A contractor drills and chisels in concrete at up to shoulder height for whole shifts. Its workers tire in the arms and back long before the job is done. It wants an unpowered full-body exoskeleton with an overhead tool boom: worn over work clothes, it floats the tool in front of the worker and keeps its weight off the shoulders and spine. When the worker stands upright, the weight should reach the floor.

The contractor owns the kits, passes them between workers and mends them in its own site store with hand tools. Sites are wet and full of grit, and there is nowhere to charge anything. The worker must still walk, climb steps, stoop and kneel. Cost matters moderately: this is a mid-priced product that has to earn its keep.

| Target or limit | Value |
|---|---|
| Kits a year | 150 |
| Tool | 3 to 5 kg, held on its round 76 mm body |
| Tool's vertical travel in use | at least 1.3 m |
| Point above the tool, adjustable | 150 mm fore and aft, 100 mm in height, 150 mm to either side |
| Wearer's hip joint above the floor, shod | 910 to 1,050 mm |
| Wearer's belt line to shoulder | 450 to 520 mm |
| Boot sole width | up to 100 mm |
| Free movement | hip 80° forward and 25° outward, knee 105°, stoop 25° |
| Snag or stumble | 150 N on the thigh, 200 mm below the hip joint, at the hip's ends of travel; 150 N on the shin, 140 mm below the knee, at the knee's |
| Width over frame and legs, feet parallel | at most 600 mm |
| Mass without tool | at most 11 kg |

**Design reasoning**

**Where 70 newtons go**

A 5 kg tool weighs 49 N. Whatever floats it hangs from the boom too, and a spring pulls harder as it pays out, so I size the hanging point for 70 N.

A counterweight would need no spring, but 5 kg of it breaks the 11 kg limit. An elastic cord changes its pull too much over 1.3 m. I buy a spring balancer for 3 to 5 kg with 1.5 m of steel rope, a self-locking adjuster, a fall catch and an end stop. A stainless band grips the tool's 76 mm body.

The simplest boom mount is the vest, but that puts the load on the spine. So the boom stands on a stiff frame behind the hip belt, and two jointed struts lead from there to stirrups under the boots. The frame is a box: two 4 mm aluminium plates, bolted through two ribs 22 mm deep.

**Boom and mast**

The boom is 22 x 2 mm stainless tube, bent forward over the head. With the hanger at its farthest, 681 mm ahead of the mast, the load gives 70 x 0.681 = 48 N m, and the tube's own weight adds about 3. The section modulus is 577 mm³, so the stress is 51,000 / 577 = 88 MPa, under half of the yield of 304. An aluminium tube of the same size would sag 2.8 times as far. One of 28 x 2 mm would come near in stiffness and save about 0.8 kg, but the boom slides, swivels and is clamped bare among grit. I accept the steel's weight.

It plugs into a 28 x 2 mm socket of 7075. A collar with two slit rings grips both tubes. A screw across the socket runs in a slot in the boom's heel, which limits height to 120 mm and swivel to 20° each way, and keeps the boom from pulling out. The socket also tilts 12° each way about a pin on the frame, and is clamped through an arc slot. A milled block slides 200 mm along the top of the boom and is shut by a wing screw. The balancer hangs on that same screw, so if the hammer shakes it out, balancer and tool fall. A short steel chain from the balancer's case must loop loosely round the boom behind the block, so that it slides along, as a second hold; its strength for the drop and its hold on the case have to be worked out.

The load still tips the wearer forward. At full reach it hangs 498 mm ahead of the hip joints: 70 x 0.498 = 35 N m. Heavy elastics run from the frame over the seat to the thigh cuffs. I estimate that they return about 17 N m upright, which is to be tested. The other 18 N m goes through a forked saddle to the back pad, 440 mm above the hips, as 18 / 0.44 = 41 N. That is a push on the back, with no weight on the shoulders.

**Hips that turn where the wearer's do**

A plain hinge beside each hip is cheap. But its sideways axis would lie 160 mm outside the joint, and at 25° the strut would shift 2 x 160 x sin 12.5° = 69 mm against the thigh. So each milled arm swings on a pin directly behind the joint, bends round the hip, and holds the flexion pin beside it. Both axes meet in the joint. Under them the thigh turns on a 15 mm spigot.

For the 150 N snag I allow 35 N m at the abduction stop. It twists the arm's 8 x 24 mm bar where this runs forward beside the hip: 35,000 / (0.267 x 24 x 8²) = 85 MPa of shear, about half of what 6061-T6 takes. The flexion stop is a hardened 6 mm dowel at 13.5 mm radius: 30 / 0.0135 = 2.2 kN, or 39 MPa in double shear. The spigot is weakest where its cross pin passes. About 13 N m reaches that section, whose modulus is 135 mm³, so it sees 96 MPa, about a third of the yield of 6061-T6.

**Knees and boots**

Should a bent knee carry load? With 120 N on one strut and the knee at 45°, the knee lies 171 mm off the line from hip to ankle, so a spring would have to give 21 N m and would fight every step. I use a plain hinge that stands on an adjustable screw 2° past straight. Upright, the strut is a column; bent, it carries nothing and the load rests on the hips through the belt. This is the design's largest compromise.

The struts are 15 x 25 x 1.5 mm aluminium tube. Even the whole 35 N m at a screw hole stays under 90 MPa. The thigh sets from 405 to 480 mm and the shin from 390 to 480, in steps of 15. With 103 mm from ankle to floor, that suits hips from 898 to 1,063 mm. A rod end at the ankle lets the foot pitch and roll. The stirrup is bent from 3 mm steel, with a rubber tread under it. Its ears stand 106 mm apart, which leaves 101 mm between the rivet heads inside them.

**Making 150 a year**

Plates, bars and stirrups are laser-cut, struts sawn from tube, and forks and blocks milled from 6061. None of these needs a dedicated mould or die. Webbing, foam and fabric are cut on the same kind of machine and sewn. The mast saddle is sintered in PA12, as one is needed per kit. The knee shell is the exception: it is moulded in PP, so its tool is spread over only 300 pieces a year.

The hip and knee hinges turn on standard shoulder screws in dry steel-backed PTFE bushes, which need no grease to hold grit. There is no wiring; the only rope is the balancer's.

**Putting it together**

The lumbar leaf, back plate and saddle go on the belt plate first, then the belt is riveted on. Ribs and hip arms follow, and the mast plate closes the box over them. Each leg is built downward from its arm, and the boom and balancer go on last. For service, the boom lifts out together with its collar, once the guide screw is removed and the collar's lower pinch screw loosened. Legs come apart at their shoulder screws. The belt is the awkward repair, because eight rivets must be drilled out. Screws must take their place, for a store with hand tools.

**Against the brief**

- Weight off the spine: missed. The load enters below it, but back muscles some 50 mm behind it hold most of the 18 N m, pressing it with up to 18 / 0.05 = 360 N; more must go to the thighs. To the floor upright: with straight knees only; how much gets there is to be weighed, as lengths step by 15 mm.
- Volume: the processes suit 150 kits. Cost: not costed; parts and mould must be priced before release.
- Tool: met, 3 to 5 kg on a 76 mm body.
- Vertical travel: met, 1.5 m of rope; drawn in, it holds the tool at about 1.56 m, above the 1.50 m shoulder.
- Hanging point: met. Fore and aft it moves 186 mm even at full swivel, in height 117 mm even at full tilt, and to each side 165 mm by swivel alone with the block at its nearest.
- Hip height: met, 898 to 1,063 mm.
- Belt to shoulder: met, 438 to 538 mm. The same slot takes up the back's lengthening in a stoop, and a 520 mm back leaves only 18 mm for that; to be tried on tall wearers. It is too little: the spine bends some 90 mm ahead of the leaf, so 25° takes about 0.436 x 90 = 39 mm. The slot needs at least 39 - 18 = 21 mm more, and some to spare in case the spine bends further ahead than I guess. A back plate that simply reaches 30 mm further down runs into the leaf as that bends, so where leaf, runner and slot should lie has to be worked out together.
- Boots: 100 mm fits as drawn, with only 1 mm to spare between the rivet heads. Ears bent 1° too far in take that up, so they must stand further apart.
- Movement: hip outward 30° and knee 120° are met. The frame allows a stoop of 30°, but 25° is missed on backs over 538 - 39 = 499 mm, for want of a longer slot: a 520 mm back gets about 18 / 90 = 0.2 rad, or 11°. Hip flexion stops at 110°, but I expect the cuffs to press on the belt from about 90°; to be tested. The leg elastics must be slackened to sit. At 80° each is about 120 mm longer and, at 1.1 N a mm, pulls some 240 N instead of 110: not free. They need a softer elastic or a quick release.
- Snag: to be tested. The sections worked out above hold, but I have not worked out every piece in the path; the knee stops, at 150 x 0.14 = 21 N m, must come next.
- Width: met, about 540 mm over the ankle bolts.
- Mass: my first allowance was 8.4 kg, and the pieces add up to about 9.7 kg. Both are under 11 kg; to be weighed.
- Wet and grit: missed. The blackened screws, nuts, washers and rod ends and the bare dowels rust, so they must be stainless; the bushes are to be tried in grit.

One more weakness: in a stoop the saddle leaves the mast, so the elastics and belt then hold the forward moment without it. Whether they can has to be worked out.

**A single screw and a short slot**

A second hold for the balancer and a full stoop for long backs are both missed: the model that follows has neither the chain nor a longer slot yet. Both hold up its release: without the first a tool can fall, and without the second the tallest backs in the brief cannot stoop far enough. Nor does the model have the other changes asked for above.

design.py (build123d, millimetres) builds the pieces and their assembly, and ends with product, the parts list, where each made piece names the folder of its shop programs. Its other words: bodies: what moves as one, the first standing still; joins: how the copies of a body hold; joints: a tree, each at 0 in the pose drawn; after: joints that move first; holds_by: the pair that keeps a setting, or hand, or load; stops: copies that meet at the end of a range; couples: gears, screws, belts and cables; springs: their two ends; cables: drawn only; order: each copy with the way it comes from, and how far; show: about six seconds of the product at work; stands: false if it is held, hung or bolted down; slack: loose by nature, but captive; flexes: a piece that bends as the hinge; bends: pressed aside as the other moves; carries: the load of its use; yearly: how many are made in a year; spec: the ratings, loads, sizes and flows of such a product; turn: leaves its place by turning; drives: what moves each axis; tools: tool points with their payload. Part 1 of 4:

FILE: design.py
"""Passive full-body exoskeleton: vest, hip belt, two jointed leg struts, and an overhead boom with a spring balancer."""
from dataclasses import dataclass, replace
from functools import cache
from math import acos, asin, atan2, cos, degrees, hypot, radians, sin, tan

from build123d import *


# Stance and settings, in degrees from upright. The wearer faces -y, with the left side at +x.
RIGHT_STANCE, LEFT_STANCE = (15.5, 12.5, 22), (16, 11, 22)  # hip abduction, hip flexion, toes turned out
CUFF_TURN = -16  # the thigh cuffs turn out less than the knees do
RIGHT_REACH, LEFT_REACH = (16, 10, 14), (0, 26, 0)  # forearm turned in, forearm below level, mm that its cuff stands out from the ribs
MAST_TILT, BOOM_SWIVEL, HANGER_SWING, BAIL_LEAN, BALANCER_TWIST = 6.8, 13, 1.5, 2.6, -58
HAMMER_YAW, HAMMER_PITCH = -26, 6

# Ranges
ABDUCTION, ROTATION, FLEXION, KNEE_BEND = (-10, 30), (-35, 35), (-20, 110), (-2, 120)
ANKLE_PITCH, ANKLE_ROLL, ANKLE_YAW, STOOP, HANGER_RANGE = 30, 15, 8, 30, 30
BACK_SLIDE = (-60, 40)  # down for the shortest wearer, up as the back lengthens in a stoop
TILT_RANGE, SWIVEL_RANGE, BOOM_TRAVEL, SLIDER_TRAVEL, ROPE_TRAVEL = 12, 20, 120, 200, 1500

# Holes and pivots
CLEAR = {4: 4.5, 5: 5.5, 6: 6.6, 8: 8.4}
TAP_DRILL = {4: 3.3, 5: 4.2, 6: 5, 8: 6.8}
RIVET_HOLE, HEAD_ROOM, CLOSE_M5, SET_HOLE, SOCKET_HOLE = 4.2, 12, 5.1, 5.2, 8.1
LEAD_IN = 1  # a bush seat's chamfer clears the bend under the flange of an ISO 3547 bush
ANKLE_THREAD = 20  # depth of thread
PIVOT, PIVOT_BORE, BUSH_SEAT, BUSH_FLANGE, KNEE_BUSH, HIP_BUSH = 8, 8.02, 10, 15, 5.5, 9.5
STOP_PIN, STOP_LENGTH, STOP_SLOT, DOWEL_FIT = 6, 30, 6.4, 0.02
WASHER_T, LARGE_WASHER = {4: 0.8, 5: 1, 6: 1.6}, 1

# Cloth
CLOTH, LINING, WEBBING, WRAP_T, BINDING, TAPE = 1, 0.5, 1.5, 2, 8, 0.5
WEB_NARROW, WEB_WIDE, WEB_ARM = 25, 38, 50
BAR_R, LOOP_BARS, BUCKLE_BARS, BELT_BARS = 1.6, 4.5, 19, 22
PLIES, FOLD_NECK, SEAM = 2 * WEBBING + 0.2, 6, 38  # webbing laid back on itself; a sewn end laps one and a half widths
NAP, HEAVY_ELASTIC, CAM_FLOOR, KEEPER_W = 1, 2, 1, 15  # hook tape and loop tape are each one nap thick
HOOKED, HEAVY_PLIES = 2 * (WEBBING + NAP), 2 * HEAVY_ELASTIC + 0.2
BELT_TAIL, CHEST_TAIL, SIDE_TAIL, THIGH_TAIL, SHIN_TAIL, ELASTIC_TAIL = 140, 80, 110, 160, 100, 50  # what can be let out

# Hip belt, and the box frame behind it: belt plate, two ribs and mast plate
BELT_Z, BELT_FRONT, BELT_FOAM, PATCH_ENDS = 1005, -120, 12, (122, 265)
STIFFENER = 1.5
PLATE_T, PLATE_Y, FRAME_GAP = 4, 124, 22
FRAME_T = FRAME_GAP + 2 * PLATE_T
RIB_X, RIB_T, RIB_ENDS, RIB_BOLTS, RIB_HOLES, RIB_HOLE = 52, 10, (-31, 67), (-23, 59), (-9, 9, 27, 45), 14
FRAME_BOLTS = [(x, z) for x in (-RIB_X, RIB_X) for z in RIB_BOLTS]
BELT_RIVETS = [(side * x, z) for side in (-1, 1) for x, z in ((32, -23), (72, -20), (70, 10), (66, 38))]
ELASTIC_X, ELASTIC_Z, ELASTIC_SPLAY, ELASTIC_SLOT, ELASTIC_BAR, ELASTIC_BEND = 25, -45, 27, 5, 7, 3

# Hips: each arm swings on a pin behind the wearer's hip joint and holds the flexion pin beside it, so that the two axes meet in that joint.
# The leg turns in a swivel in the thigh strut, under both pins.
HIP_X, HIP_Y, HIP_Z = 85, PLATE_Y + FRAME_T / 2, 920
HIP_REACH, HIP_AHEAD = 160, 150
HIP_ARM_W, HIP_ARM_H, HIP_ARM_TAIL, HIP_ARM_BEND, NOSE_BEVEL = 8, 24, 11, 100, 4
HIP_EYE, HIP_W, HIP_HEAD, HIP_NECK, THIGH_FLOOR = FRAME_GAP - 2.3, 35, 17.5, 24, 21
HIP_STOP, SWING_STOP = 17, 13.5  # radii of the stop pins
SPIGOT_D, SPIGOT_ROOT, SWIVEL_SEAT, SWIVEL_D, SWIVEL_BUSHES = 14.97, 1, 17, 24, (9, 10)
SWIVEL_TOP, SWIVEL_PIN, SPIGOT_END, SWIVEL_END = -HIP_NECK - 1, -39, -55, -60
SWIVEL_FLOOR, SWIVEL_WEB = SPIGOT_END - 0.5, 14

# Back and mast
LEAF_W, LEAF_TIP, LEAF_T, LEAF_ROOT, LEAF_Z, LEAF_LAP, LEAF_PITCH, LEAF_BAR = 88, 32, 1, 1047, 1120, 28, 32, 5  # the leaf bends about LEAF_Z
LEAF_Y = PLATE_Y + PLATE_T
LEAF_ROW = LEAF_ROOT - LEAF_LAP / 2
LEAF_HOLES = (-LEAF_PITCH, 0, LEAF_PITCH)
RUNNER_Z, RUNNER_D, RUNNER_FLANGE, RUNNER_RIM, GLIDE_D, GLIDE_T = 1242, 10, 22, 2, 30, 1
BACK_Y, BACK_Z, BACK_T, BACK_FOAM = LEAF_Y + LEAF_T + GLIDE_T, 1200, 2, 10
RUNNER_NECK = GLIDE_T + BACK_T + 0.5
BACK_RIVETS = [(x * across, z) for across, z in ((41, 66), (72, 119)) for x in (-1, 1)]
SADDLE_SLOT, SADDLE_RISE, SADDLE_T, SADDLE_FOOT, SADDLE_SCREWS, SADDLE_R, SADDLE_BAR = 138, 22, 14, 6, 21, 16, 5
MAST_STRAP_Z, MAST_STRAP_X = 1402, 96
MAST_Z, MAST_OFF, TILT_SPAN, CLAMP_SPAN, TILT_SCREWS, BLOCK_T, TILT_T, TILT_EAR, TILT_BAR = 990, 18, 100, 470, 27, 20, 16, 8, 6
MAST_Y = PLATE_Y + FRAME_T + MAST_OFF
COLLAR_H, COLLAR_CUT, COLLAR_BACK = 30, 2, 19
SOCKET_D, SOCKET_WALL, SOCKET_ENDS = 28, 2, (-16, CLAMP_SPAN + COLLAR_CUT / 2)
FOOT_DEPTH, PINCH_Y, PINCH_W, PINCH_Z, PINCH_SLIT, SLIT = 35.8, 19, 24, 8, 4, 8
SADDLE_X, SADDLE_REACH = ((BACK_Z + SADDLE_SLOT + SADDLE_RISE - MAST_Z) * tan(radians(tilt)) for tilt in (MAST_TILT, TILT_RANGE))

# Boom and clamp block
BOOM_D, BOOM_WALL, BOOM_BEND = 22, 2, 160
BOOM_MAST, BOOM_LEAN, BOOM_RISE, BOOM_TURN, BOOM_RUN = 260, 10.5, 356, 87.5, 567
BOOM_FOOT, HEEL_PIN, HEEL_PIN_Z = 310, 5, 15
HEEL_D, HEEL_TAIL, HEEL_SPIGOT, HEEL_LENGTH, PLUG_EDGE = SOCKET_D - 2 * SOCKET_WALL - 0.4, BOOM_TRAVEL + 18, BOOM_D - 2 * BOOM_WALL - 0.3, 26, 0.8
HEEL_SLOT_W, HEEL_SLOT_L, HEEL_SLOT_R = 12.6, BOOM_TRAVEL + 5.4, 3
SOCKET_SEAT, BOOM_SEAT = SOCKET_D + 0.2, BOOM_D + 0.1  # the boom's tube is bought ground to h9
SLIDER_AT, SLIDER_W, SLIDER_TOP, SLIDER_DROP, HANGER_DROP = 342, 42, 22, 38, 27
RELIEF_W, RELIEF_WEB, HANGER_BUSH = 4, 3, 8
STUD_D, STUD_HEAD = 4, 7  # ISO 8746
SLIDER_STOPS = [SLIDER_AT + way * (SLIDER_TRAVEL + BLOCK_T + STUD_HEAD) / 2 for way in (-1, 1)]
CAP_HEAD, CAP_SPIGOT = 4, 14
HOOK_WIRE, HOOK_SMALL, HOOK_LARGE, HOOK_CENTRES = 6, 7.5, 12, 34.5  # DIN 5299 C, 6 x 60
HOOK_INSIDE = HOOK_CENTRES + HOOK_SMALL + HOOK_LARGE - HOOK_WIRE
SHACKLE_WIRE, SHACKLE_R, SHACKLE_RISE = 4, 10, 38

# Balancer, a bought unit: Z is the drum's axis, toward the knob
CASE_R, CASE_DROP, CASE_DEPTH, CASE_WALL, CASE_RIM, LUG_Y, LUG_DEPTH = 48, 86, 22, 1.5, 1.5, 61, 16
LUG_HOLE, LUG_SAG = 5.5, 0.7  # the case hangs loose on its pin
KNOB_D, KNOB_H, KNOB_FLUTES, KNOB_Z = 60, 19, 10, 22.3
DRUM_R, JOURNAL, ARBOR_TIP = 39.5, 8, 36
GUIDE_W, GUIDE_D, GUIDE_H = 38, 24, 7
ROPE_EXIT = CASE_DROP + CASE_RIM + GUIDE_H
ROPE_D, ROPE_OUT, BALL_D = 2, 368, 22
EYE_DROP, EYE_R, RING_R, RING_WIRE = 45, 5, 9.5, 3
BAND_R, BAND_W, BAND_T, BAND_EAR = 38, 14, 0.8, 22

# Leg struts: X across, Y to the rear, Z up the link. The thigh sets from 405 to 480 and the shin from 390 to 480, for wearers of 164 to 187 cm.
THIGH, SHIN, STIRRUP_DROP, TREAD_T = 420, 480, 100, 3
ANKLE_Z = STIRRUP_DROP + TREAD_T
FORK_W, FORK_GAP, BLADE_T, SHANK_W = 25, 14, 11.7, 21.6
STRUT_W, STRUT_D, STRUT_WALL, STRUT_R = 15, 25, 1.5, 2
SLEEVE_W, SLEEVE_D, SLEEVE_WALL, SLEEVE_R = 20, 30, 2.3, 3
SET_PITCH = 15
THIGH_ENDS, HIP_SCREWS, THIGH_LOCKS, COLLAR_ENDS, WRAP_ENDS = (-270, SWIVEL_END), (-72, -92), (-240, -255), (-270, -220), (-154, -28)
BLADE_HOLES = [THIGH + THIGH_LOCKS[1] + SET_PITCH * k for k in range(-1, 6)]
BLADE_W, BLADE_TOP, TANG_END, TANG_BOLTS = 34, 135, 40, (50, 66)
BLADE_POCKET, KNUCKLE_POCKET = 9, 24  # depths
FORK_TOP, FORK_BOTTOM, FORK_FRONT, FORK_BACK, FORK_ROOF, KNEE_STOP, STOP_SCREW = 75, -20.5, -20, 13, 28, -13, 16
TONGUE_R, KNUCKLE, KNEE_SCREWS = 11.5, (-62, -22), (-77, -97)
SHIN_ENDS, SHIN_LOCKS, SLEEVE_ENDS = (-322, KNUCKLE[0]), (-277, -307), (-451, -250)
ANKLE_PLUG, ANKLE_FLANGE, ANKLE_BOLT = 38, 3, -423
SLEEVE_HOLES = [SHIN_LOCKS[0] - SET_PITCH * k for k in range(9)] + [ANKLE_BOLT]
BALL_W, SPACER = 12, 7.5  # rod end to ISO 12240-4, M8
STIRRUP_T, BOOT_W, STRAP_T, STRAP_HOLE = 3, 106, 2.5, 3.5  # the boot straps are punched small, to hug their rivets
EAR_X = BALL_W / 2 + SPACER
BOOT_R = BOOT_W / 2 + STIRRUP_T
BOOT_RIVET_Z, BOOT_RIVET_Y, BOOT_PAIR, INSTEP_SLOPE, INSTEP_OUTER, INSTEP_TURN = -60, 18, 10, 44, 28, 65
RATCHET_ENDS, RATCHET_BASE, RATCHET_WELL, TOOTH_PITCH, LADDER_TEETH = (54, 89), 5, 2.7, 3, 22  # the buckle can be drawn 33 further down its ladder
BUCKLE_RIVET, RATCHET_LAP = RATCHET_ENDS[1] - 7, 30

# Cuffs and pads
THIGH_CUFF_AT, SHIN_CUFF_AT = -195, -138
CLAMP_W, CLAMP_H, CLAMP_SCREWS, STANDOFF, CAP_DEPTH = 46, 24, 17.5, 16, 13.5
CLAMP_GAP, CHANNEL = 2, STRUT_D + 0.3
SADDLE_HOLE = 16  # lightens the shin's saddle
CARRIER_T, CARRIER_H, CARRIER_WING, WING_ANGLE, WING_R = 3, 28, 34, 60, 15
CUFF_PIN, CUFF_SEAT, CUFF_BUSH, CUFF_EYE, CUFF_LUG, HINGE_BACK, HINGE_CORNER = 6, 8, 8, 7, 12, 12, 1  # the thigh cuff's hinge
CUFF_SPAN, CUFF_FLOAT = CARRIER_H + 4 * CARRIER_T, (CARRIER_H - CLAMP_H) / 2 + CARRIER_T - 1
HINGE_STOP = Vector(STANDOFF - HINGE_BACK + HINGE_CORNER, CLAMP_W / 2 - HINGE_CORNER)
CUFF_SWING = degrees(asin((CUFF_LUG - HINGE_CORNER) / HINGE_STOP.length) + atan2(HINGE_STOP.X, HINGE_STOP.Y))
PAD_FOAM, CUFF_STRAPS = 8, 32
PAD_T = PAD_FOAM + CLOTH
THIGH_R, THIGH_CUFF_H, CALF_R, SHIN_CUFF_H = 76, 130, 70, 120
KNEE_R, KNEE_IN, KNEE_UP, KNEE_STRAPS, KNEE_WALL = 58, 122, 42, (74, -48), 2.5
SHOULDER_X, SHOULDER_Z, SHOULDER_SLOPE, CHEST_Y = 132, 1503, 18, -125
CHEST_STRAPS, CHEST_KEEPER_X, SIDE_STRAP_Z, FLANK_X, FLANK_LOOP = (1368, 1272), 104, 1240, 147, 70
ARM_X, ARM_Y, ARM_Z, ELBOW_Z, ARM_R, ARM_FLAT, CUFF_T, CUFF_GAP = 212, 11, 1295, 1238, 55, 18, 3, 14
FOREARM_R, WRIST_R, HAND_R, HAND_FLAT = 40, 26, 19, 46
FOREARM_AT, FOREARM_H, WRIST_AT, WRIST_H, HAND_H, WRIST_DROP, HAND_DROP = 118, 80, 238, 70, 76, 14, 8
CAM_Z, ANCHOR_ANGLE = ARM_Z + 14, 25
POUCH_AT, POUCH_W = 176, 84


# ---------------------------------------------------------------- sheet goods
class Course:
    """The line that a sheet follows, seen along Z: straights (a length) and arcs (radius, degrees, + to the left). The sheet lies on its right."""

    def __init__(self, start, heading, *legs):
        self.steps, self.legs, self.length = legs, [], 0
        frame = Pos(*start) * Rot(0, 0, heading)
        for leg in legs:
            run, turn = (leg[0] * radians(abs(leg[1])), radians(leg[1])) if isinstance(leg, tuple) else (leg, 0)
            self.legs.append((self.length, run, turn, frame))
            self.length += run
            frame = self.frame(self.length)

    @classmethod
    def leaving(cls, frame, *legs):
        """A course that sets out from frame along its X."""
        along = frame.x_axis.direction
        return cls((frame.position.X, frame.position.Y), degrees(atan2(along.Y, along.X)), *legs)

    @classmethod
    def through(cls, *corners):
        """A course through corners (x, y, radius)."""
        runs = [Vector(*b[:2]) - Vector(*a[:2]) for a, b in zip(corners, corners[1:])]
        legs, used = [], 0
        for a, b, (_, _, radius) in zip(runs, runs[1:], corners[1:]):
            turn = atan2(a.cross(b).Z, a.dot(b))
            legs += [a.length - used - radius * tan(abs(turn) / 2), (radius, degrees(turn))]
            used = radius * tan(abs(turn) / 2)
        return cls(corners[0][:2], degrees(atan2(runs[0].Y, runs[0].X)), *legs, runs[-1].length - used)

    def frame(self, s, lift=0, z=0):
        """The place s along the line and lift to its right: X runs on, -Y points out of the sheet."""
        begin, run, turn, frame = next((leg for leg in reversed(self.legs) if leg[0] <= s), self.legs[0])
        part = min(max(s - begin, 0), run)
        a = turn * part / run
        step = Pos(run / turn * sin(a), run / turn * (1 - cos(a))) if turn else Pos(part, 0)
        return frame * step * Rot(0, 0, degrees(a)) * Pos(s - begin - part, -lift, z)

    def seat(self, s, lift=0, z=0):
        """The same place with Z out of the sheet, for a rivet or buckle."""
        return self.frame(s, lift, z) * Rot(90, 0, 0)

    def part(self, first, last):
        """The stretch of the line between first and last."""
        parts = [(min(begin + run, last) - max(begin, first), run, turn) for begin, run, turn, _ in self.legs]
        return Course.leaving(self.frame(first), *[(abs(run / turn), degrees(turn) * part / run) if turn else part for part, run, turn in parts if part > 0.01])

    def back(self, first, last, lift):
        """The legs that lead back from last to first, lift to the right of the line."""
        parts = [(min(begin + run, last) - max(begin, first), run, turn) for begin, run, turn, _ in reversed(self.legs)]
        return [(abs(run / turn + lift), -degrees(turn) * part / run) if turn else part for part, run, turn in parts if part > 0.01]


@dataclass(frozen=True)
class Sheet:
    """A flat blank laid along a course. outline: a width, or corners (along the course, z, radius). holes: (along, z, diameter). hem: only the border that binding of that width takes up."""
    course: Course
    thick: float
    outline: object
    lift: float = 0
    holes: tuple = ()
    windows: tuple = ()
    hem: float = 0

    def zones(self):
        """For each leg of the course: its start and length in the blank, its inner radius and k factor."""
        x, found = 0, []
        for _, run, turn, _ in self.course.legs:
            radius = run / turn + self.lift if turn > 0 else -run / turn - self.lift - self.thick if turn else 0
            k = 0.38 if radius < 1.01 * self.thick else 0.43 if radius < 3.01 * self.thick else 0.5
            found.append((x, abs(turn) * (radius + k * self.thick) or run, radius, k))
            x += found[-1][1]
        return found

    def unrolled(self, s):
        pairs = list(zip(self.course.legs, self.zones()))
        leg, zone = next((p for p in reversed(pairs) if p[0][0] <= s), pairs[0])
        return zone[0] + (s - leg[0]) * zone[1] / leg[1]

    def blank(self):
        corners = self.outline if isinstance(self.outline, tuple) else patch(0, self.course.length, self.outline)
        with BuildSketch() as flat:
            face = rounded([(self.unrolled(s), z, r) for s, z, r in corners])
            add(Face(face.outer_wire().offset_2d(TAPE)) if self.hem else face)
            if self.hem:
                add(Face(face.outer_wire().offset_2d(-self.hem)), mode=Mode.SUBTRACT)
                with Locations(flat.edges().filter_by(GeomType.LINE).sort_by(Axis.X)[-1] @ 0.5):
                    Rectangle(3 * self.hem, 0.6, mode=Mode.SUBTRACT)  # where the two ends of the binding meet
            for window in self.windows:
                add(rounded([(self.unrolled(s), z, r) for s, z, r in window]), mode=Mode.SUBTRACT)
            for s, z, d in self.holes:
                with Locations((self.unrolled(s), z)):
                    Circle(d / 2, mode=Mode.SUBTRACT)
        return flat.face()

    def cut_faces(self, wire):
        """The faces that one cut of the blank becomes, square to the sheet all along."""
        pairs, edges = list(zip(self.course.legs, self.zones())), wire.edges()
        step = min([5, *(radius / 2 for (_, _, turn, _), (_, _, radius, _) in pairs if turn)])
        for edge in edges if len(edges) > 1 else (edges[0].trim(0, 0.5), edges[0].trim(0.5, 1)):
            count = 12 + int(edge.length / step)
            inner, outer, touched = [], [], set()
            for point in edge.positions([i / count for i in range(count + 1)]):
                (begin, run, turn, _), (x, span, _, _) = next((p for p in reversed(pairs) if p[1][0] <= point.X), pairs[0])
                seat = self.course.frame(begin + (point.X - x) * run / span, self.lift - 0.5, point.Y)
                inner.append(seat.position)
                outer.append(seat.position - seat.y_axis.direction * (self.thick + 1))
                touched.add(begin)
            if turn or len(touched) > 1:
                rails = [Edge.make_spline(rail, parameters=list(range(count + 1))) for rail in (inner, outer)]
                level = edge.bounding_box().size.Y < 1e-4
                yield Face(Wire([*rails, *(Edge.make_line(inner[i], outer[i]) for i in (0, -1))])) if level else Face.make_surface_from_curves(*rails)
            else:
                yield Face.extrude(self.course.seat(begin, self.lift - 0.5) * Pos(-x, 0) * edge, outer[0] - inner[0])

    def formed(self):
        plain = not isinstance(self.outline, tuple)
        stations = [leg[0] for leg in self.course.legs] + [self.course.length]
        if not plain:
            first, last = min(c[0] for c in self.outline) - 5, max(c[0] for c in self.outline) + 5
            stations = [first, *(s for s in stations if first + 0.1 < s < last - 0.1), last]
        with BuildPart() as sheet:
            with BuildSketch():
                with BuildLine():
                    for lift in (self.lift, self.lift + self.thick):
                        for a, b in zip(stations, stations[1:]):
                            p, q, r = (self.course.frame(s, lift).position for s in (a, (a + b) / 2, b))
                            ThreePointArc(p, q, r) if ((p + r) / 2 - q).length > 1e-6 else Line(p, r)
                    for s in (stations[0], stations[-1]):
                        Line(self.course.frame(s, self.lift).position, self.course.frame(s, self.lift + self.thick).position)
                make_face()
            extrude(amount=self.outline / 2 if plain else max(abs(c[1]) for c in self.outline) + 5, both=True)
        solid, blank = sheet.solid(), self.blank()
        for wire in blank.inner_wires() if plain else [blank.outer_wire(), *blank.inner_wires()]:
            halves = solid.split(Shell(list(self.cut_faces(wire))), Keep.ALL)
            solid = (min if wire.is_same(blank.outer_wire()) else max)(halves, key=lambda half: half.bounding_box().size.Z)
        return solid


def rounded(corners):
    """A face through corners (x, y, radius)."""
    edges, ends = [], []
    for before, (x, y, r), after in zip([corners[-1], *corners], corners, [*corners[1:], corners[0]]):
        p = Vector(x, y)
        u, v = (Vector(*before[:2]) - p).normalized(), (Vector(*after[:2]) - p).normalized()
        half = radians(u.get_angle(v)) / 2
        ends.append((p + u * (r / tan(half)), p + v * (r / tan(half))))
        if r:
            edges.append(Edge.make_three_point_arc(ends[-1][0], p + (u + v).normalized() * (r / sin(half) - r), ends[-1][1]))
    edges += [Edge.make_line(a[1], b[0]) for a, b in zip(ends, ends[1:] + ends[:1]) if (a[1] - b[0]).length > 1e-4]
    face = Face(Wire(edges))
    return face if face.normal_at().Z > 0 else -face


def patch(first, last, width, radius=0):
    """The corners of a strip from first to last along a course."""
    return ((first, -width / 2, radius), (last, -width / 2, radius), (last, width / 2, radius), (first, width / 2, radius))


def padded(course, outline, foam, foam_holes=(), cover_holes=()):
    """The three layers of a pad: foam, the cover outside it, and the lining toward the wearer."""
    return Sheet(course, foam, outline, holes=foam_holes), Sheet(course, CLOTH, outline, foam, cover_holes), Sheet(course, LINING, outline, -LINING, foam_holes)


def bound(pad):
    """Tape folded round the edge of a pad, and stitched through all its layers."""
    layers = Sheet(pad[0].course, sum(layer.thick for layer in pad), pad[0].outline, -LINING)
    with BuildPart() as tape:
        add(replace(layers, thick=layers.thick + 2 * TAPE, lift=layers.lift - TAPE, hem=BINDING).formed())
        add(layers.formed(), mode=Mode.SUBTRACT)
    return tape.part


def fold(straight, radius, flat, thick, plies):
    """Webbing turns round a bar and comes down on itself: how far from the bar it lands, and its legs. A flat bar has a width."""
    neck, outer = straight if straight < 2 * FOLD_NECK else FOLD_NECK * thick / WEBBING, radius + thick
    angle = 2 * degrees(atan2(2 * outer - plies, neck))
    turn = [(outer, -180), flat, (outer, -angle)] if flat else [(outer, -180 - angle)]
    return neck + flat, [*turn, (neck / sin(radians(angle)) - outer, angle)]


def threaded(course, first_tail, last_tail, bar=(BAR_R, 0), thick=WEBBING, plies=(PLIES, PLIES)):
    """The course of webbing whose ends pass round the bars of a buckle or loop, and lie back on it as tails."""
    start, legs = course.frame(0), list(course.steps)
    if first_tail:
        neck, turn = fold(course.steps[0], *bar, thick, plies[0])
        start, legs = course.frame(neck + first_tail, plies[0]) * Rot(0, 0, 180), course.back(neck, neck + first_tail, plies[0]) + turn[::-1] + legs
    if last_tail:
        neck, turn = fold(course.steps[-1], *bar, thick, plies[1])
        legs += turn + course.back(course.length - neck - last_tail, course.length - neck, plies[1])
    return Course.leaving(start, *legs)


def keeper(span, reach, width):
    """A strip that is sewn down at both ends, and bridges doubled webbing."""
    half = [(reach, 0, 0), (span + 4, 0, 2), (span, PLIES, 2)]
    return Sheet(Course.through(*half, *[(-x, y, r) for x, y, r in reversed(half)]), CLOTH, width)


def oval(radius, gap):
    """A wrap round a limb, long in Y, open by gap on its +X side."""
    return Course((radius, gap / 2), 90, (ARM_FLAT - gap) / 2, (radius, 180), ARM_FLAT, (radius, 180), (ARM_FLAT - gap) / 2)


class Cinch:
    """A strap whose last end is drawn through a loop and pressed back on itself: hook tape is sewn under that tail, and loop tape on the strap, with some to spare."""

    def __init__(self, course, width, sewn_tail, hook_tail, spare):
        self.strap = Sheet(threaded(course, sewn_tail, hook_tail, plies=(PLIES, HOOKED)), WEBBING, width)
        end = course.length - fold(course.steps[-1], BAR_R, 0, WEBBING, HOOKED)[0]
        self.hooks, self.loops = Sheet(course.part(end - hook_tail, end), NAP, width, WEBBING + NAP), Sheet(course.part(end - hook_tail - spare, end), NAP, width, WEBBING)


class Cuff:
    """A leg cuff: flat behind its carrier at x = 0, round about the limb at +X, open between two angles counted from the strut."""

    def __init__(self, radius, height, opening, tail):
        wing = ((radius - WING_R) * sin(radians(WING_ANGLE)) - CLAMP_W / 2) / cos(radians(WING_ANGLE))
        self.radius, self.centre = radius, WING_R + (radius - WING_R) * cos(radians(WING_ANGLE)) + wing * sin(radians(WING_ANGLE))
        start = (self.centre - radius * cos(radians(opening[1])), -radius * sin(radians(opening[1])))
        course = Course(start, opening[1] - 90, (radius, 360 - WING_ANGLE - opening[1]), wing, (WING_R, WING_ANGLE), CLAMP_W, (WING_R, WING_ANGLE), wing, (radius, opening[0] - WING_ANGLE))
        middle, front_wing = course.legs[3][0] + CLAMP_W / 2, course.legs[5][0]
        nuts = tuple((middle + way * CLAMP_SCREWS, 0, 10) for way in (-1, 1))
        rivets = [middle + way * (front_wing - middle + CARRIER_WING - 10) for way in (-1, 1)]
        self.pad = padded(course, patch(0, course.length, height, 20), PAD_FOAM, nuts + tuple((s, 0, HEAD_ROOM) for s in rivets), nuts + tuple((s, 0, RIVET_HOLE) for s in rivets))
        self.carrier = Sheet(course, CARRIER_T, patch(rivets[0] - 10, rivets[1] + 10, CARRIER_H, 8), PAD_FOAM + CLOTH, tuple((s, 0, 6.4) for s, _, _ in nuts) + tuple((s, 0, RIVET_HOLE) for s in rivets))
        self.rivets = [course.seat(s, PAD_FOAM + CLOTH + CARRIER_T) for s in rivets]
        self.middle, self.hinged = middle, replace(self.carrier, holes=self.carrier.holes[len(nuts):])
        self.buckle = course.seat(front_wing + wing / 2, PAD_T)
        lead, corner = wing / 2 - BUCKLE_BARS, (WING_R + PAD_T, WING_ANGLE)
        girth = Course.leaving(course.frame(front_wing + wing - lead, PAD_T), lead, (radius + PAD_T, 360 - 2 * WING_ANGLE), wing, corner, CLAMP_W, corner, lead)
        self.strap, self.slide = Sheet(threaded(girth, tail, corner[0] * radians(WING_ANGLE) + 6), WEBBING, WEB_NARROW), girth.seat(lead + 36, CLOTH / 2)
        self.keeper = girth.seat(lead + KEEPER_W) * Rot(0, 0, 90) * Rot(90, 0, 0)


# ---------------------------------------------------------------- where the links stand
FACING_FRONT, FACING_BACK, UPSIDE_DOWN, OTHER_HAND = Rot(90, 0, 0), Rot(-90, 0, 0), Rot(180, 0, 0), Rot(0, 180, 0)
TO_LEFT, TO_RIGHT = Rot(0, 90, 0), Rot(0, -90, 0)
BOTH_HANDS = (OTHER_HAND, Location())


class Leg:
    """The frames of one strut. The knee bends as far as puts the stirrup on the floor."""

    def __init__(self, name, side, abduction, flexion, rotation):
        self.name, self.side, self.number = name, side, (side + 3) // 2
        self.abduction, self.rotation, self.flexion = abduction, rotation, flexion
        self.turned, flipped = Rot(0, 0, 90 + 90 * side), Rot(0, 90 + 90 * side, 0)  # both point X at the limb
        self.hip = Pos(side * HIP_X, HIP_Y, HIP_Z)
        self.arm = self.hip * Rot(0, -side * abduction, 0)
        self.fork = self.arm * Pos(side * HIP_REACH, -HIP_AHEAD, 0)
        self.blade = self.fork * Rot(-flexion, 0, 0)
        self.thigh = self.blade * Rot(0, 0, side * rotation)
        self.knee = self.thigh * Pos(0, 0, -THIGH)
        across, rear, up = (axis.direction for axis in (self.knee.x_axis, self.knee.y_axis, self.knee.z_axis))
        self.roll, self.pitch = -degrees(asin(across.Z)), degrees(acos((self.knee.position.Z - ANKLE_Z) / SHIN / hypot(rear.Z, up.Z)))
        self.bend = self.pitch - degrees(atan2(rear.Z, up.Z))
        self.shin = self.knee * Rot(self.bend, 0, 0)
        self.ankle = self.shin * Pos(0, 0, -SHIN)
        self.foot = Pos(self.ankle.position) * Rot(0, 0, degrees(atan2(across.Y, across.X)))
        self.pins = (self.hip * FACING_FRONT, self.fork * self.outer(0), self.knee * self.outer(0))  # Z toward the screw's head
        self.slot = Pos(side * ELASTIC_X, ELASTIC_Z) * Rot(0, 0, side * ELASTIC_SPLAY)  # in the mast plate
        self.elastic = Pos(0, 0, BELT_Z) * FACING_FRONT * self.slot * TO_LEFT
        self.clamps = (self.thigh * Pos(0, 0, THIGH_CUFF_AT) * flipped, self.shin * Pos(0, 0, SHIN_CUFF_AT) * flipped)
        self.cuff_pin = self.thigh * Pos(-side * STANDOFF, 0, THIGH_CUFF_AT) * Rot(0, 0, side * CUFF_TURN)
        self.cuffs = (self.cuff_pin * flipped * Pos(CUFF_LUG + CARRIER_T + PAD_T, 0, 0), self.clamps[1] * Pos(STANDOFF + CARRIER_T + PAD_T, 0, 0))
        self.knee_pad = self.shin * Pos(-side * KNEE_IN, 0, KNEE_UP) * Rot(-self.bend / 2, 0, 0)
        self.knee_strap = self.knee_pad * Pos(0, ARM_FLAT / 2, KNEE_STRAPS[0]) * flipped * UPSIDE_DOWN
        self.boot = self.foot * Pos(-side * (EAR_X + BOOT_R), 0, BOOT_RIVET_Z)
        self.instep = self.boot * Pos(0, -BOOT_RIVET_Y, BOOT_PAIR) * Rot(180 - INSTEP_SLOPE, 0, 0) * flipped

    def outer(self, x, z=0, y=0):
        """A seat on the outer side, Z pointing away from the wearer."""
        return Pos(self.side * x, y, z) * Rot(0, self.side * 90, 0)

    def inner(self, x, z=0, y=0):
        return Pos(-self.side * x, y, z) * Rot(0, -self.side * 90, 0)


class Arm:
    """The frames of one arm's cuffs; the limb runs along Z, and X points away from the wearer."""

    def __init__(self, side, turned_in, droop, out):
        self.side, self.droop, self.out = side, droop, out
        self.elbow = Pos(side * ARM_X, ARM_Y, ELBOW_Z) * Rot(0, 0, -side * turned_in)
        outward, lower = Rot(0, 90 - 90 * side, 0), self.elbow * Rot(90 + droop, 0, 0)
        self.upper = self.elbow * Pos(0, -ARM_FLAT / 2, ARM_Z - ELBOW_Z) * outward
        self.forearm = lower * Pos(side * out, 0, FOREARM_AT) * outward
        self.keeper = lower * Pos(side * out, ARM_FLAT / 2, FOREARM_AT - (FOREARM_H + WEB_WIDE) / 4)
        self.wrist = lower * Pos(0, -WRIST_DROP, WRIST_AT) * outward
        self.hand = lower * Pos(0, -HAND_DROP, WRIST_AT + (WRIST_H + HAND_H) / 2) * outward


LEGS = RIGHT, LEFT = Leg("right", -1, *RIGHT_STANCE), Leg("left", 1, *LEFT_STANCE)
ARMS = Arm(-1, *RIGHT_REACH), Arm(1, *LEFT_REACH)
SIDEWAYS = Plane.YZ.location  # X to the rear, Y up, Z to the wearer's left
WAIST = Pos(0, 0, BELT_Z)
BELT_PLATE, MAST_PLATE = (Pos(0, PLATE_Y + depth, BELT_Z) * FACING_FRONT for depth in (PLATE_T, FRAME_T))
BACK_PLATE = Pos(0, BACK_Y + BACK_T, BACK_Z) * FACING_FRONT
RUNNER = Pos(0, LEAF_Y + LEAF_T, RUNNER_Z) * FACING_BACK
SADDLE = Pos(SADDLE_X, BACK_Y + BACK_T, BACK_Z + SADDLE_SLOT)
SHOULDERS = [Pos(side * SHOULDER_X, 0, SHOULDER_Z) * Rot(0, side * SHOULDER_SLOPE, 0) * SIDEWAYS for side in (-1, 1)]
MAST = Pos(0, MAST_Y, MAST_Z) * Rot(0, MAST_TILT, 0)
BOOM = MAST * Rot(0, 0, BOOM_SWIVEL) * Pos(0, 0, BOOM_FOOT)
BOOM_LINE = Course((0, 0), 90, BOOM_MAST, (BOOM_BEND, BOOM_LEAN), BOOM_RISE, (BOOM_BEND, BOOM_TURN), BOOM_RUN)
TOP_RUN = Pos((SIDEWAYS * BOOM_LINE.legs[-1][3]).position) * Rot(BOOM_LEAN + BOOM_TURN - 90, 0, 0)
SLIDER = BOOM * TOP_RUN * Pos(0, -SLIDER_AT, 0)
HANGER = SLIDER * Pos(0, 0, -HANGER_DROP) * Rot(90 - BOOM_LEAN - BOOM_TURN + HANGER_SWING, 0, 0)
BAIL = HANGER * Pos(0, 0, (HANGER_BUSH + SHACKLE_WIRE) / 2 - HOOK_INSIDE) * Rot(0, BAIL_LEAN, 0)
BALANCER = BAIL * Rot(0, 0, BALANCER_TWIST) * Pos(0, 0, -SHACKLE_RISE - LUG_Y) * FACING_FRONT
ROPE_END = BAIL * Pos(0, 0, -SHACKLE_RISE - LUG_Y - ROPE_EXIT - ROPE_OUT - BALL_D / 2) * Rot(0, 0, HAMMER_YAW)
TOOL_HOOK = ROPE_END * Pos(0, 0, -EYE_DROP - EYE_R + RING_WIRE / 2)
TOOL_RING = TOOL_HOOK * Pos(0, 0, -HOOK_INSIDE - RING_R + RING_WIRE / 2)
BAND_SCREW = TOOL_RING * Pos(0, 0, 2.5 - RING_R + RING_WIRE / 2) * Rot(0, HAMMER_PITCH, 0)


def spot(frame, x=0, y=0, z=0):
    return list((frame * Pos(x, y, z)).position)


def way(frame, x=0, y=0, z=0):
    return list((frame * Pos(x, y, z)).position - frame.position)


# ---------------------------------------------------------------- blanks and their courses
FLAT = Course((0, 0), 0, 400)

BELT_T = BELT_FOAM + CLOTH + STIFFENER
BELT_FLANK = PLATE_Y - BELT_T - BELT_FRONT - 110 - 95
BELT_LINE = Course((0, BELT_FRONT), 0, 70, (110, 90), BELT_FLANK, (95, 90), 170, (95, 90), BELT_FLANK, (110, 90), 70)
SPINE = BELT_LINE.length / 2


def both_ends(end):
    """An outline along the belt, from the corners of its left end."""
    return end + tuple((2 * SPINE - s, z, r) for s, z, r in reversed(end))


BELT_END = ((175, 95, 60), (92, 45, 22), (92, -24, 14), (130, -45, 40),
            (SPINE - 150, -45, 20), (SPINE - 122, -112, 20), (SPINE - 60, -112, 20), (SPINE - 36, -45, 20))  # a lobe pads each leg of the frame
BELT_HEADS = tuple((SPINE - x, z, HEAD_ROOM) for x, z in FRAME_BOLTS + [(x, LEAF_ROW - BELT_Z) for x in LEAF_HOLES])
PIN_HEADS = tuple((SPINE - x, HIP_Z - BELT_Z, HEAD_ROOM + 4) for x in (-HIP_X, HIP_X))
BELT_FIXINGS = tuple((SPINE - x, z, RIVET_HOLE) for x, z in BELT_RIVETS)
BELT_PAD = padded(BELT_LINE, both_ends(BELT_END), BELT_FOAM, BELT_HEADS + PIN_HEADS + tuple((s, z, HEAD_ROOM + 1) for s, z, _ in BELT_FIXINGS), BELT_HEADS + PIN_HEADS + BELT_FIXINGS)
BELT_STIFFENER = Sheet(BELT_LINE, STIFFENER, both_ends(((SPINE - 80, 74, 30), (PATCH_ENDS[1] + 1, 36, 12), (PATCH_ENDS[1] + 1, -26, 12), (SPINE - 80, -36, 30))),
                       BELT_FOAM + CLOTH, BELT_HEADS + BELT_FIXINGS)  # sewn on all round; it spreads the frame's load from hip to hip
HIP_PATCH = Sheet(BELT_LINE, STIFFENER, patch(*PATCH_ENDS, 80, 24), BELT_FOAM + CLOTH,
                  windows=tuple(tuple((s, z + row, r) for s, z, r in patch(at, at + 3, 8, 1.4)) for at in (150, 180) for row in (-32, 32)))  # with lacing slits
BELT_STRAP = Sheet(threaded(Course.leaving(BELT_LINE.frame(BELT_BARS, BELT_T), 70 - BELT_BARS, (110 + BELT_T, 90), BELT_FLANK, (95 + BELT_T, 80)), BELT_TAIL, 0), WEBBING, WEB_WIDE)  # stitched to the stiffener as far as the frame
POUCH = Sheet(Course((41.5, 15), 90, 13, (30, 90), (10, 90), 120, (14, 90), 10, (14, 90), 98), WEBBING, POUCH_W)  # its round flap clears the thigh cuff in a deep squat
POUCH_SIDE = Sheet(FLAT, WEBBING, ((1.5, -86, 14), (39.5, -86, 14), (39.5, 58, 28), (1.5, 58, 10)))


def both_sides(half):
    """An outline up the back, from the corners of one side."""
    return half + tuple((s, -x, r) for s, x, r in reversed(half))


# Panel and spacer are cut away round the leaf and the saddle's bar; the pad runs unbroken over them, and past the plate all round
LEAF_NOTCH, BAR_ROOM = ((122, 20, 12), (-36, 46, 8)), patch(SADDLE_SLOT - 7, SADDLE_SLOT + 7, 216, 5)
BACK_VENTS = tuple((s, side * x, 18) for s, x in ((0, 72), (35, 72), (70, 72)) for side in (-1, 1))
BACK_PANEL = Sheet(FLAT, CLOTH, both_sides(LEAF_NOTCH + ((-36, 105, 25), (10, 135, 40), (228, 142, 12))), holes=tuple((z, x, RIVET_HOLE) for x, z in BACK_RIVETS), windows=(BAR_ROOM,))
BACK_SPACER = Sheet(FLAT, BACK_FOAM, both_sides(LEAF_NOTCH + ((-36, 100, 20), (20, 100, 6), (26, 83, 6), (54, 83, 6), (60, 100, 6), (120, 122, 30), (151, 122, 6), (151, 100, 20), (168, 52, 8), (196, 56, 8))), CLOTH,
                    tuple((z, x, HEAD_ROOM) for x, z in BACK_RIVETS) + BACK_VENTS, (BAR_ROOM,))
BACK_PAD = Sheet(FLAT, BACK_FOAM, both_sides(((-36, 100, 20), (60, 100, 60), (120, 126, 30), (196, 126, 24))), CLOTH + BACK_FOAM, BACK_VENTS)
BACK_LINING = replace(BACK_PAD, thick=LINING, lift=CLOTH + 2 * BACK_FOAM)
VEST_BACK = Pos(0, BACK_Y, BACK_Z) * Rot(0, -90, 0)


def mast_strap():
    """Elastic from shoulder to shoulder round the mast: it holds the mast in its saddle, and is stretched to its end at full stoop"""
    x, y = (MAST_STRAP_Z - MAST_Z) * tan(radians(MAST_TILT)), MAST_Y + SOCKET_D / 2
    half = lambda side: [(side * (MAST_STRAP_X + SEAM), BACK_Y, 0), (side * MAST_STRAP_X, BACK_Y, 5), (x + side * SOCKET_D / 2, y, SOCKET_D / 2)]
    return Sheet(Course.through(*half(1), *half(-1)[::-1]), WEBBING, WEB_NARROW)


MAST_STRAP = mast_strap()
NAPE_R, BREAST_R = 95, 125
SHOULDER_LINE = Course((BACK_Y - CLOTH - PAD_T, -150), 90, 55, (NAPE_R, 90), BACK_Y - CLOTH - PAD_T - NAPE_R, (BREAST_R, 90), 165)
SHOULDER_EDGE = ((0, -34, 12), (330, -38, 300), (445, -17, 100), (504, 21, 100), (583, 48, 20), (568, 92, 20), (425, 47, 300), (215, 38, 300), (0, 34, 12))
LEFT_SHOULDER = padded(SHOULDER_LINE, SHOULDER_EDGE, PAD_FOAM)
RIGHT_SHOULDER = [replace(layer, outline=tuple((s, -z, r) for s, z, r in SHOULDER_EDGE)) for layer in LEFT_SHOULDER]
CHEST_LINE = Course((BUCKLE_BARS, CHEST_Y - PAD_T), 0, 114)
CHEST_STRAP, CHEST_TAB = (Sheet(threaded(CHEST_LINE, tail, 0), WEBBING, WEB_NARROW) for tail in (CHEST_TAIL, SEAM))
SIDE_LINE = Course.through((86, CHEST_Y - PAD_T, 0), (FLANK_X - 6, CHEST_Y - PAD_T, 6), (FLANK_X, -60, 100), (FLANK_X, FLANK_LOOP - LOOP_BARS, 0))
SIDE_STRAP = Sheet(threaded(SIDE_LINE, 0, SIDE_TAIL), WEBBING, WEB_NARROW)  # draws the shoulder strap down and in
SIDE_TAB = Sheet(threaded(Course.through((FLANK_X, FLANK_LOOP + LOOP_BARS, 0), (FLANK_X, BACK_Y - CLOTH - WEBBING, 25), (84, BACK_Y - CLOTH - WEBBING, 0)), SEAM, 0), WEBBING, WEB_NARROW)

ARM_CUFF, ARM_CINCH = Sheet(oval(ARM_R, CUFF_GAP), CUFF_T, 72), Cinch(oval(ARM_R + CUFF_T, 2 * LOOP_BARS), WEB_ARM, 75, 70, 70)
FOREARM_CUFF, FOREARM_CINCH = Sheet(oval(FOREARM_R, CUFF_GAP), CUFF_T, FOREARM_H), Cinch(oval(FOREARM_R + CUFF_T, 2 * LOOP_BARS), WEB_WIDE, 50, 70, 60)
WRIST_CUFF, WRIST_CINCH = Sheet(oval(WRIST_R, CUFF_GAP), CUFF_T, WRIST_H), Cinch(oval(WRIST_R + CUFF_T, 2 * LOOP_BARS), WEB_WIDE, 28, 60, 40)
HAND_LAP = CUFF_T + 2 * NAP
HAND_LINE = Course((HAND_R - HAND_LAP / 2, -HAND_FLAT / 2), 90, HAND_FLAT, (HAND_R, 180), HAND_FLAT, (HAND_R + HAND_LAP / 2, 180), HAND_FLAT, (HAND_R + HAND_LAP, 45))
HAND_EDGE = ((0, HAND_H / 2, 2), (HAND_LINE.length, HAND_H / 2, 30))
HAND_CUFF = Sheet(HAND_LINE, CUFF_T, HAND_EDGE + tuple((s, -z, r) for s, z, r in reversed(HAND_EDGE)), windows=(patch(77, 117, 34, 15),))  # a thumb hole, and a flap that closes on hook and loop
HAND_LOOPS, HAND_HOOKS = (Sheet(HAND_LINE.part(3, HAND_FLAT - 3), NAP, WEB_ARM, lift) for lift in (CUFF_T, CUFF_T + NAP))
PULL_TAB = Sheet(FLAT, WEBBING, patch(0, 34, 15, 3))
ARM_OUTSIDE, ARM_FRONT = ARM_R + CUFF_T + PLIES, ARM_R + ARM_FLAT + CUFF_T + WEBBING + NAP


def anchor_plane(side):
    """Where an arm anchor lies, square to both the upper arm cuff and the shoulder strap: X points out of the cuff. Also its seat on that strap, and the way out of it."""
    out = Vector(side * cos(radians(ANCHOR_ANGLE)), sin(radians(ANCHOR_ANGLE)))
    buckle, shoulder = Vector(side * ARM_X, ARM_Y, ARM_Z) + out * ARM_OUTSIDE, SHOULDERS[side > 0]
    centre = Vector(spot(shoulder, BACK_Y - CLOTH - PAD_T - NAPE_R, -NAPE_R))
    across = out.cross(centre - buckle).normalized()
    up = across.cross(shoulder.z_axis.direction).normalized() * side
    return Plane(buckle, out, across).location, centre + up * (NAPE_R + PAD_T), up


def arm_anchor():
    """Webbing from the shoulder strap, behind the arm, to a cam buckle on the upper cuff: it hangs the arm's pull on the shoulder"""
    plane, seat, up = anchor_plane(1)
    seat, up = Vector(spot(plane.inverse(), *seat)), Vector(way(plane.inverse(), *up))
    edge, end = (seat + Vector(-up.Y, up.X) * along for along in (-46, SEAM / 2))
    return Sheet(Course.through((CAM_FLOOR, -32, 0), (CAM_FLOOR, 46, 30), (edge.X, edge.Y, 20), (end.X, end.Y, 0)), WEBBING, WEB_NARROW)


def arm_elastic(arm):
    """Elastic from a cam buckle over the biceps to the wrist: it lifts the forearm. It runs free through the forearm cuff's keeper, so that all of its length stretches"""
    droop, front, roof, curl, tail = radians(arm.droop), ARM_FRONT + CAM_FLOOR, ARM_FLAT / 2 + FOREARM_R + CUFF_T + WEBBING, 4.2, 30
    wrist, hand = ARM_FLAT / 2 + WRIST_R + CUFF_T + WEBBING - WRIST_DROP, HAND_FLAT / 2 + HAND_R + CUFF_T - HAND_DROP
    along = [((front - roof * sin(droop)) / cos(droop), roof, 5), (FOREARM_AT + FOREARM_H / 2 + 5, roof, 15), (WRIST_AT - WEB_WIDE / 2, wrist, 15),
             (WRIST_AT + WEB_WIDE / 2, wrist, 5), (WRIST_AT + WRIST_H / 2 - 2, hand, 4), (WRIST_AT + WRIST_H / 2 + WEB_NARROW, hand, 0)]
    corners = [(*tuple(Vector(-s, up).rotate(Axis.Z, arm.droop))[:2], r) for s, up, r in along]
    top = CAM_Z - ELBOW_Z + 12
    return Sheet(Course((-front - 2 * curl, top - tail), 90, tail, (curl, -180), *Course.through((-front, top, 0), *corners).steps), WEBBING, WEB_NARROW)


def forearm_keeper():
    """A bridge over the forearm cuff, under which the arm elastic slides"""
    radius, foot, lean = FOREARM_R + CUFF_T, 28, radians(24)
    rise = (radius + PLIES - radius * sin(lean)) / cos(lean)
    corner = 4 * tan((radians(90) - lean) / 2)
    half = [(radius, foot), rise - corner, (4, 90 - degrees(lean))]
    start = Vector(radius, 0).rotate(Axis.Z, degrees(lean) - foot)
    return Sheet(Course((start.X, start.Y), 90 + degrees(lean) - foot, *half, 2 * (radius * cos(lean) - rise * sin(lean) - corner), *half[::-1]), WEBBING, KEEPER_W)


THIGH_CUFF, SHIN_CUFF = Cuff(THIGH_R, THIGH_CUFF_H, (116, 171), THIGH_TAIL), Cuff(CALF_R, SHIN_CUFF_H, (118, 156), SHIN_TAIL)


def leg_elastic(leg):
    """Heavy elastic, doubled through a slot of the mast plate, led over the seat, and drawn down through a cam buckle on the thigh cuff's lower strap.
    Its plies are sewn together only in the tail, so that all of the run stretches"""
    cuff = leg.elastic.inverse() * Pos(spot(leg.cuffs[0], THIGH_CUFF.centre)) * Rot(leg.thigh.orientation)
    up = cuff.z_axis.direction
    land = cuff.position + up.cross(Vector(0, 0, 1)).normalized() * (THIGH_R + PAD_T + WEBBING + CAM_FLOOR)
    end, knuckle, plate = land - up * (CUFF_STRAPS + ELASTIC_TAIL), land + up * (THIGH_CUFF_H / 2 + 10), PLATE_Y + FRAME_T - PLATE_T / 2 - ELASTIC_BEND - HEAVY_ELASTIC
    return Course.through((end.X, end.Y, 0), (knuckle.X, knuckle.Y, 60), (plate, -ELASTIC_BAR - 62, 20), (plate, -2.3, 0))


ARM_ANCHOR, ARM_ELASTICS, SEAT_LINES = arm_anchor(), [arm_elastic(arm) for arm in ARMS], [leg_elastic(leg) for leg in LEGS]
LEG_ELASTICS = [Sheet(threaded(line, 0, line.length - fold(line.steps[-1], ELASTIC_BEND, ELASTIC_BAR, HEAVY_ELASTIC, HEAVY_PLIES)[0], (ELASTIC_BEND, ELASTIC_BAR), HEAVY_ELASTIC, (0, HEAVY_PLIES)),
                      HEAVY_ELASTIC, WEB_WIDE) for line in SEAT_LINES]
FOREARM_KEEPER, CUFF_KEEPER, CHEST_KEEPER = forearm_keeper(), keeper(CUFF_STRAPS + 13.5, 56, KEEPER_W), keeper(13.5, 24, 46)

KNEE_LINE = Course((-KNEE_R, 12), -90, 12, (KNEE_R, 180), 12)

KNEE_SIDE = ((0, 98, 16), (0, 40, 16), (16, 10, 30), (12, -62, 20), (58, -88, 30))
KNEE_PAD = padded(KNEE_LINE, KNEE_SIDE + tuple((KNEE_LINE.length - s, z, r) for s, z, r in reversed(KNEE_SIDE)), PAD_FOAM)
KNEE_OUTSIDE = KNEE_R + PAD_FOAM + CLOTH
UPPER_KNEE_CINCH = Cinch(oval(KNEE_OUTSIDE, 2 * LOOP_BARS), WEB_WIDE, SEAM, 80, 70)
CALF_LINE = Course((KNEE_OUTSIDE * cos(radians(18)), -KNEE_OUTSIDE * sin(radians(18))), 72, (KNEE_OUTSIDE, 18), 4, (55, 90), KNEE_OUTSIDE - 55 - LOOP_BARS)
LOWER_KNEE_CINCH = Cinch(CALF_LINE, WEB_NARROW, 0, 60, 40)  # two hook-and-loop halves meet in a loop behind the calf

EAR_TOP, INNER_EAR = 13, 54
STIRRUP_LINE = Course((EAR_X + STIRRUP_T, EAR_TOP), -90, EAR_TOP + STIRRUP_DROP - 2 * STIRRUP_T, (STIRRUP_T, 90), BOOT_W - 2 * STIRRUP_T, (STIRRUP_T, 90), INNER_EAR)
STIRRUP_RIVETS = (EAR_TOP - BOOT_RIVET_Z, STIRRUP_LINE.legs[4][0] + STIRRUP_DROP + BOOT_RIVET_Z - 2 * STIRRUP_T)
STIRRUP_SIDE = ((0, 12, 11), (58, 28, 12), (86, 28, 8), (99, 17, 8), (STIRRUP_RIVETS[1] - 26, 17, 8), (STIRRUP_RIVETS[1] - 13, 28, 8), (STIRRUP_RIVETS[1] + 18, 28, 9))
STIRRUP = Sheet(STIRRUP_LINE, STIRRUP_T, STIRRUP_SIDE + tuple((s, -z, r) for s, z, r in reversed(STIRRUP_SIDE)),
                holes=((EAR_TOP, 0, CLEAR[8]), *((s + k, y, RIVET_HOLE) for s in STIRRUP_RIVETS for k in (-BOOT_PAIR, BOOT_PAIR) for y in (-BOOT_RIVET_Y, BOOT_RIVET_Y))),
                windows=(((24, 0, 3), (58, -11, 20), (88, -10, 6), (88, 10, 6), (58, 11, 20)),
                         patch(STIRRUP_LINE.legs[2][0] + 16, STIRRUP_LINE.legs[3][0] - 10, 14, 6), patch(STIRRUP_RIVETS[1] - 22, STIRRUP_RIVETS[1] + 11, 18, 6)))  # under the boot and in the inner ear
SOLE = (STIRRUP_LINE.legs[2][0] + STIRRUP_LINE.legs[3][0]) / 2
STIRRUP_TREAD = Sheet(STIRRUP_LINE, TREAD_T, patch(STIRRUP_LINE.legs[1][0] - 12, STIRRUP_LINE.legs[4][0] + 12, 36, 4), STIRRUP_T,
                      windows=tuple(patch(SOLE + 13 * k - 2, SOLE + 13 * k + 2, 24, 1.5) for k in range(-3, 4)))  # slotted soling rubber, cemented on and turned up both ears
HEEL_LINE = Course((BOOT_R, BOOT_RIVET_Y - 10), 90, 32, (BOOT_R, 180), 32)
HEEL_BAND = Sheet(HEEL_LINE, STRAP_T, patch(0, HEEL_LINE.length, 34, 8), holes=tuple((s, z, STRAP_HOLE) for s in (10, HEEL_LINE.length - 10) for z in (-BOOT_PAIR, BOOT_PAIR)))
INSTEP_INNER = (2 * BOOT_R - RATCHET_BASE - STRAP_T - INSTEP_OUTER * (1 - cos(radians(INSTEP_TURN)))) / (1 + cos(radians(INSTEP_TURN)))
INSTEP_SIDE = RATCHET_ENDS[1] - (INSTEP_INNER - INSTEP_OUTER) * sin(radians(INSTEP_TURN))
INSTEP_LINE = Course((BOOT_R, -10), 90, INSTEP_SIDE + 10, (INSTEP_INNER, 180 - INSTEP_TURN), (INSTEP_OUTER, INSTEP_TURN), RATCHET_LAP)
INSTEP_EDGE = ((0, 11, 9), (50, 11, 60), (116, 29, 80), (186, 29, 80), (INSTEP_LINE.length, 14, 2))
INSTEP_STRAP = Sheet(INSTEP_LINE, STRAP_T, INSTEP_EDGE + tuple((s, -z, r) for s, z, r in reversed(INSTEP_EDGE)),
                     holes=((10, 0, STRAP_HOLE), (INSTEP_LINE.legs[3][0] + RATCHET_ENDS[1] - BUCKLE_RIVET, 0, STRAP_HOLE)), windows=(((106, 0, 4), (151, -15, 70), (196, 0, 4), (151, 15, 70)),))

BAND_LINE = Course((0, 7), -90, BAND_EAR, (3, -75), 2, (BAND_R, 330), 2, (3, -75), BAND_EAR)
TOOL_BAND = Sheet(BAND_LINE, BAND_T, patch(0, BAND_LINE.length, BAND_W, 4), holes=((7, 0, CLEAR[5]), (BAND_LINE.length - 7, 0, CLEAR[5])))
BAND_CENTRE = BAND_LINE.frame(BAND_LINE.length / 2, -BAND_R).position
HAMMER = BAND_SCREW * Pos(0, 0, BAND_CENTRE.Y)

HIP_COVER_LINE = Course((HIP_W / 2, -HIP_NECK), 90, HIP_NECK + HIP_HEAD - 4, (6, 90), HIP_W - 12, (6, 90), HIP_NECK + HIP_HEAD - 4)
HIP_FLAP = ((0, -17, 12), (0, 40, 12), (30, 48, 20))  # open in front for the thigh, and behind for the arm
HIP_COVER = Sheet(HIP_COVER_LINE, WRAP_T, tuple((s, -y, r) for s, y, r in HIP_FLAP) + tuple((HIP_COVER_LINE.length - s, -y, r) for s, y, r in reversed(HIP_FLAP)),
                  holes=tuple((s, 0, 14) for s in (HIP_NECK, HIP_COVER_LINE.length - HIP_NECK)))
THIGH_SLEEVE = Sheet(Course((-0.3, STRUT_D / 2), 180, 3.7, (9, 90), 7, (9, 90), 8, (9, 90), 7, (9, 90), 3.7), WRAP_T, WRAP_ENDS[1] - WRAP_ENDS[0])


# ---------------------------------------------------------------- cut and sewn pieces, and bent sheet
def make_belt_foam():
    return BELT_PAD[0].formed()


def make_belt_cover():
    return BELT_PAD[1].formed()


def make_belt_lining():
    return BELT_PAD[2].formed()


def make_belt_binding():
    return bound(BELT_PAD)


def make_belt_stiffener():
    return BELT_STIFFENER.formed()


def make_hip_patch():
    return HIP_PATCH.formed()


def make_belt_strap():
    return BELT_STRAP.formed()


def make_pouch():
    return POUCH.formed()


def make_pouch_side():
    return POUCH_SIDE.formed()


def make_back_panel():
    return BACK_PANEL.formed()


def make_mast_strap():
    return MAST_STRAP.formed()


def make_back_spacer():
    return BACK_SPACER.formed()


def make_back_pad():
    return BACK_PAD.formed()


def make_back_lining():
    return BACK_LINING.formed()


@cache
def make_left_shoulder_foam():
    return LEFT_SHOULDER[0].formed()


@cache
def make_left_shoulder_cover():
    return LEFT_SHOULDER[1].formed()


@cache
def make_left_shoulder_lining():
    return LEFT_SHOULDER[2].formed()


@cache
def make_left_shoulder_binding():
    return bound(LEFT_SHOULDER)


def make_right_shoulder_foam():
    return mirror(make_left_shoulder_foam(), Plane.XY)


def make_right_shoulder_cover():
    return mirror(make_left_shoulder_cover(), Plane.XY)


def make_right_shoulder_lining():
    return mirror(make_left_shoulder_lining(), Plane.XY)


def make_right_shoulder_binding():
    return mirror(make_left_shoulder_binding(), Plane.XY)


def make_chest_strap():
    return CHEST_STRAP.formed()


def make_chest_tab():
    return CHEST_TAB.formed()


def make_chest_keeper():
    return CHEST_KEEPER.formed()


def make_side_strap():
    return SIDE_STRAP.formed()


def make_side_tab():
    return SIDE_TAB.formed()


def make_arm_anchor():
    return ARM_ANCHOR.formed()


def make_arm_cuff():
    return ARM_CUFF.formed()


def make_arm_strap():
    return ARM_CINCH.strap.formed()


def make_forearm_cuff():
    return FOREARM_CUFF.formed()


def make_forearm_strap():
    return FOREARM_CINCH.strap.formed()


def make_forearm_keeper():
    return FOREARM_KEEPER.formed()


def make_wrist_cuff():
    return WRIST_CUFF.formed()


def make_wrist_strap():
    return WRIST_CINCH.strap.formed()


def make_hand_cuff():
    return HAND_CUFF.formed()


def make_pull_tab():
    return PULL_TAB.formed()


def make_right_arm_elastic():
    return ARM_ELASTICS[0].formed()


def make_left_arm_elastic():
    return ARM_ELASTICS[1].formed()


def make_right_leg_elastic():
    return LEG_ELASTICS[0].formed()


def make_left_leg_elastic():
    return LEG_ELASTICS[1].formed()


def make_hip_cover():
    return HIP_COVER.formed()


def make_thigh_sleeve():
    return THIGH_SLEEVE.formed()


def make_thigh_foam():
    return THIGH_CUFF.pad[0].formed()


def make_thigh_cover():
    return THIGH_CUFF.pad[1].formed()


def make_thigh_lining():
    return THIGH_CUFF.pad[2].formed()


def make_thigh_binding():
    return bound(THIGH_CUFF.pad)


def make_thigh_strap():
    return THIGH_CUFF.strap.formed()


def make_shin_foam():
    return SHIN_CUFF.pad[0].formed()


def make_shin_cover():
    return SHIN_CUFF.pad[1].formed()


def make_shin_lining():
    return SHIN_CUFF.pad[2].formed()


def make_shin_binding():
    return bound(SHIN_CUFF.pad)


def make_shin_strap():
    return SHIN_CUFF.strap.formed()


def make_knee_foam():
    return KNEE_PAD[0].formed()


def make_knee_cover():
    return KNEE_PAD[1].formed()


def make_knee_lining():
    return KNEE_PAD[2].formed()


def make_knee_binding():
    return bound(KNEE_PAD)


def make_upper_knee_strap():
    return UPPER_KNEE_CINCH.strap.formed()


def make_lower_knee_strap():
    return LOWER_KNEE_CINCH.strap.formed()
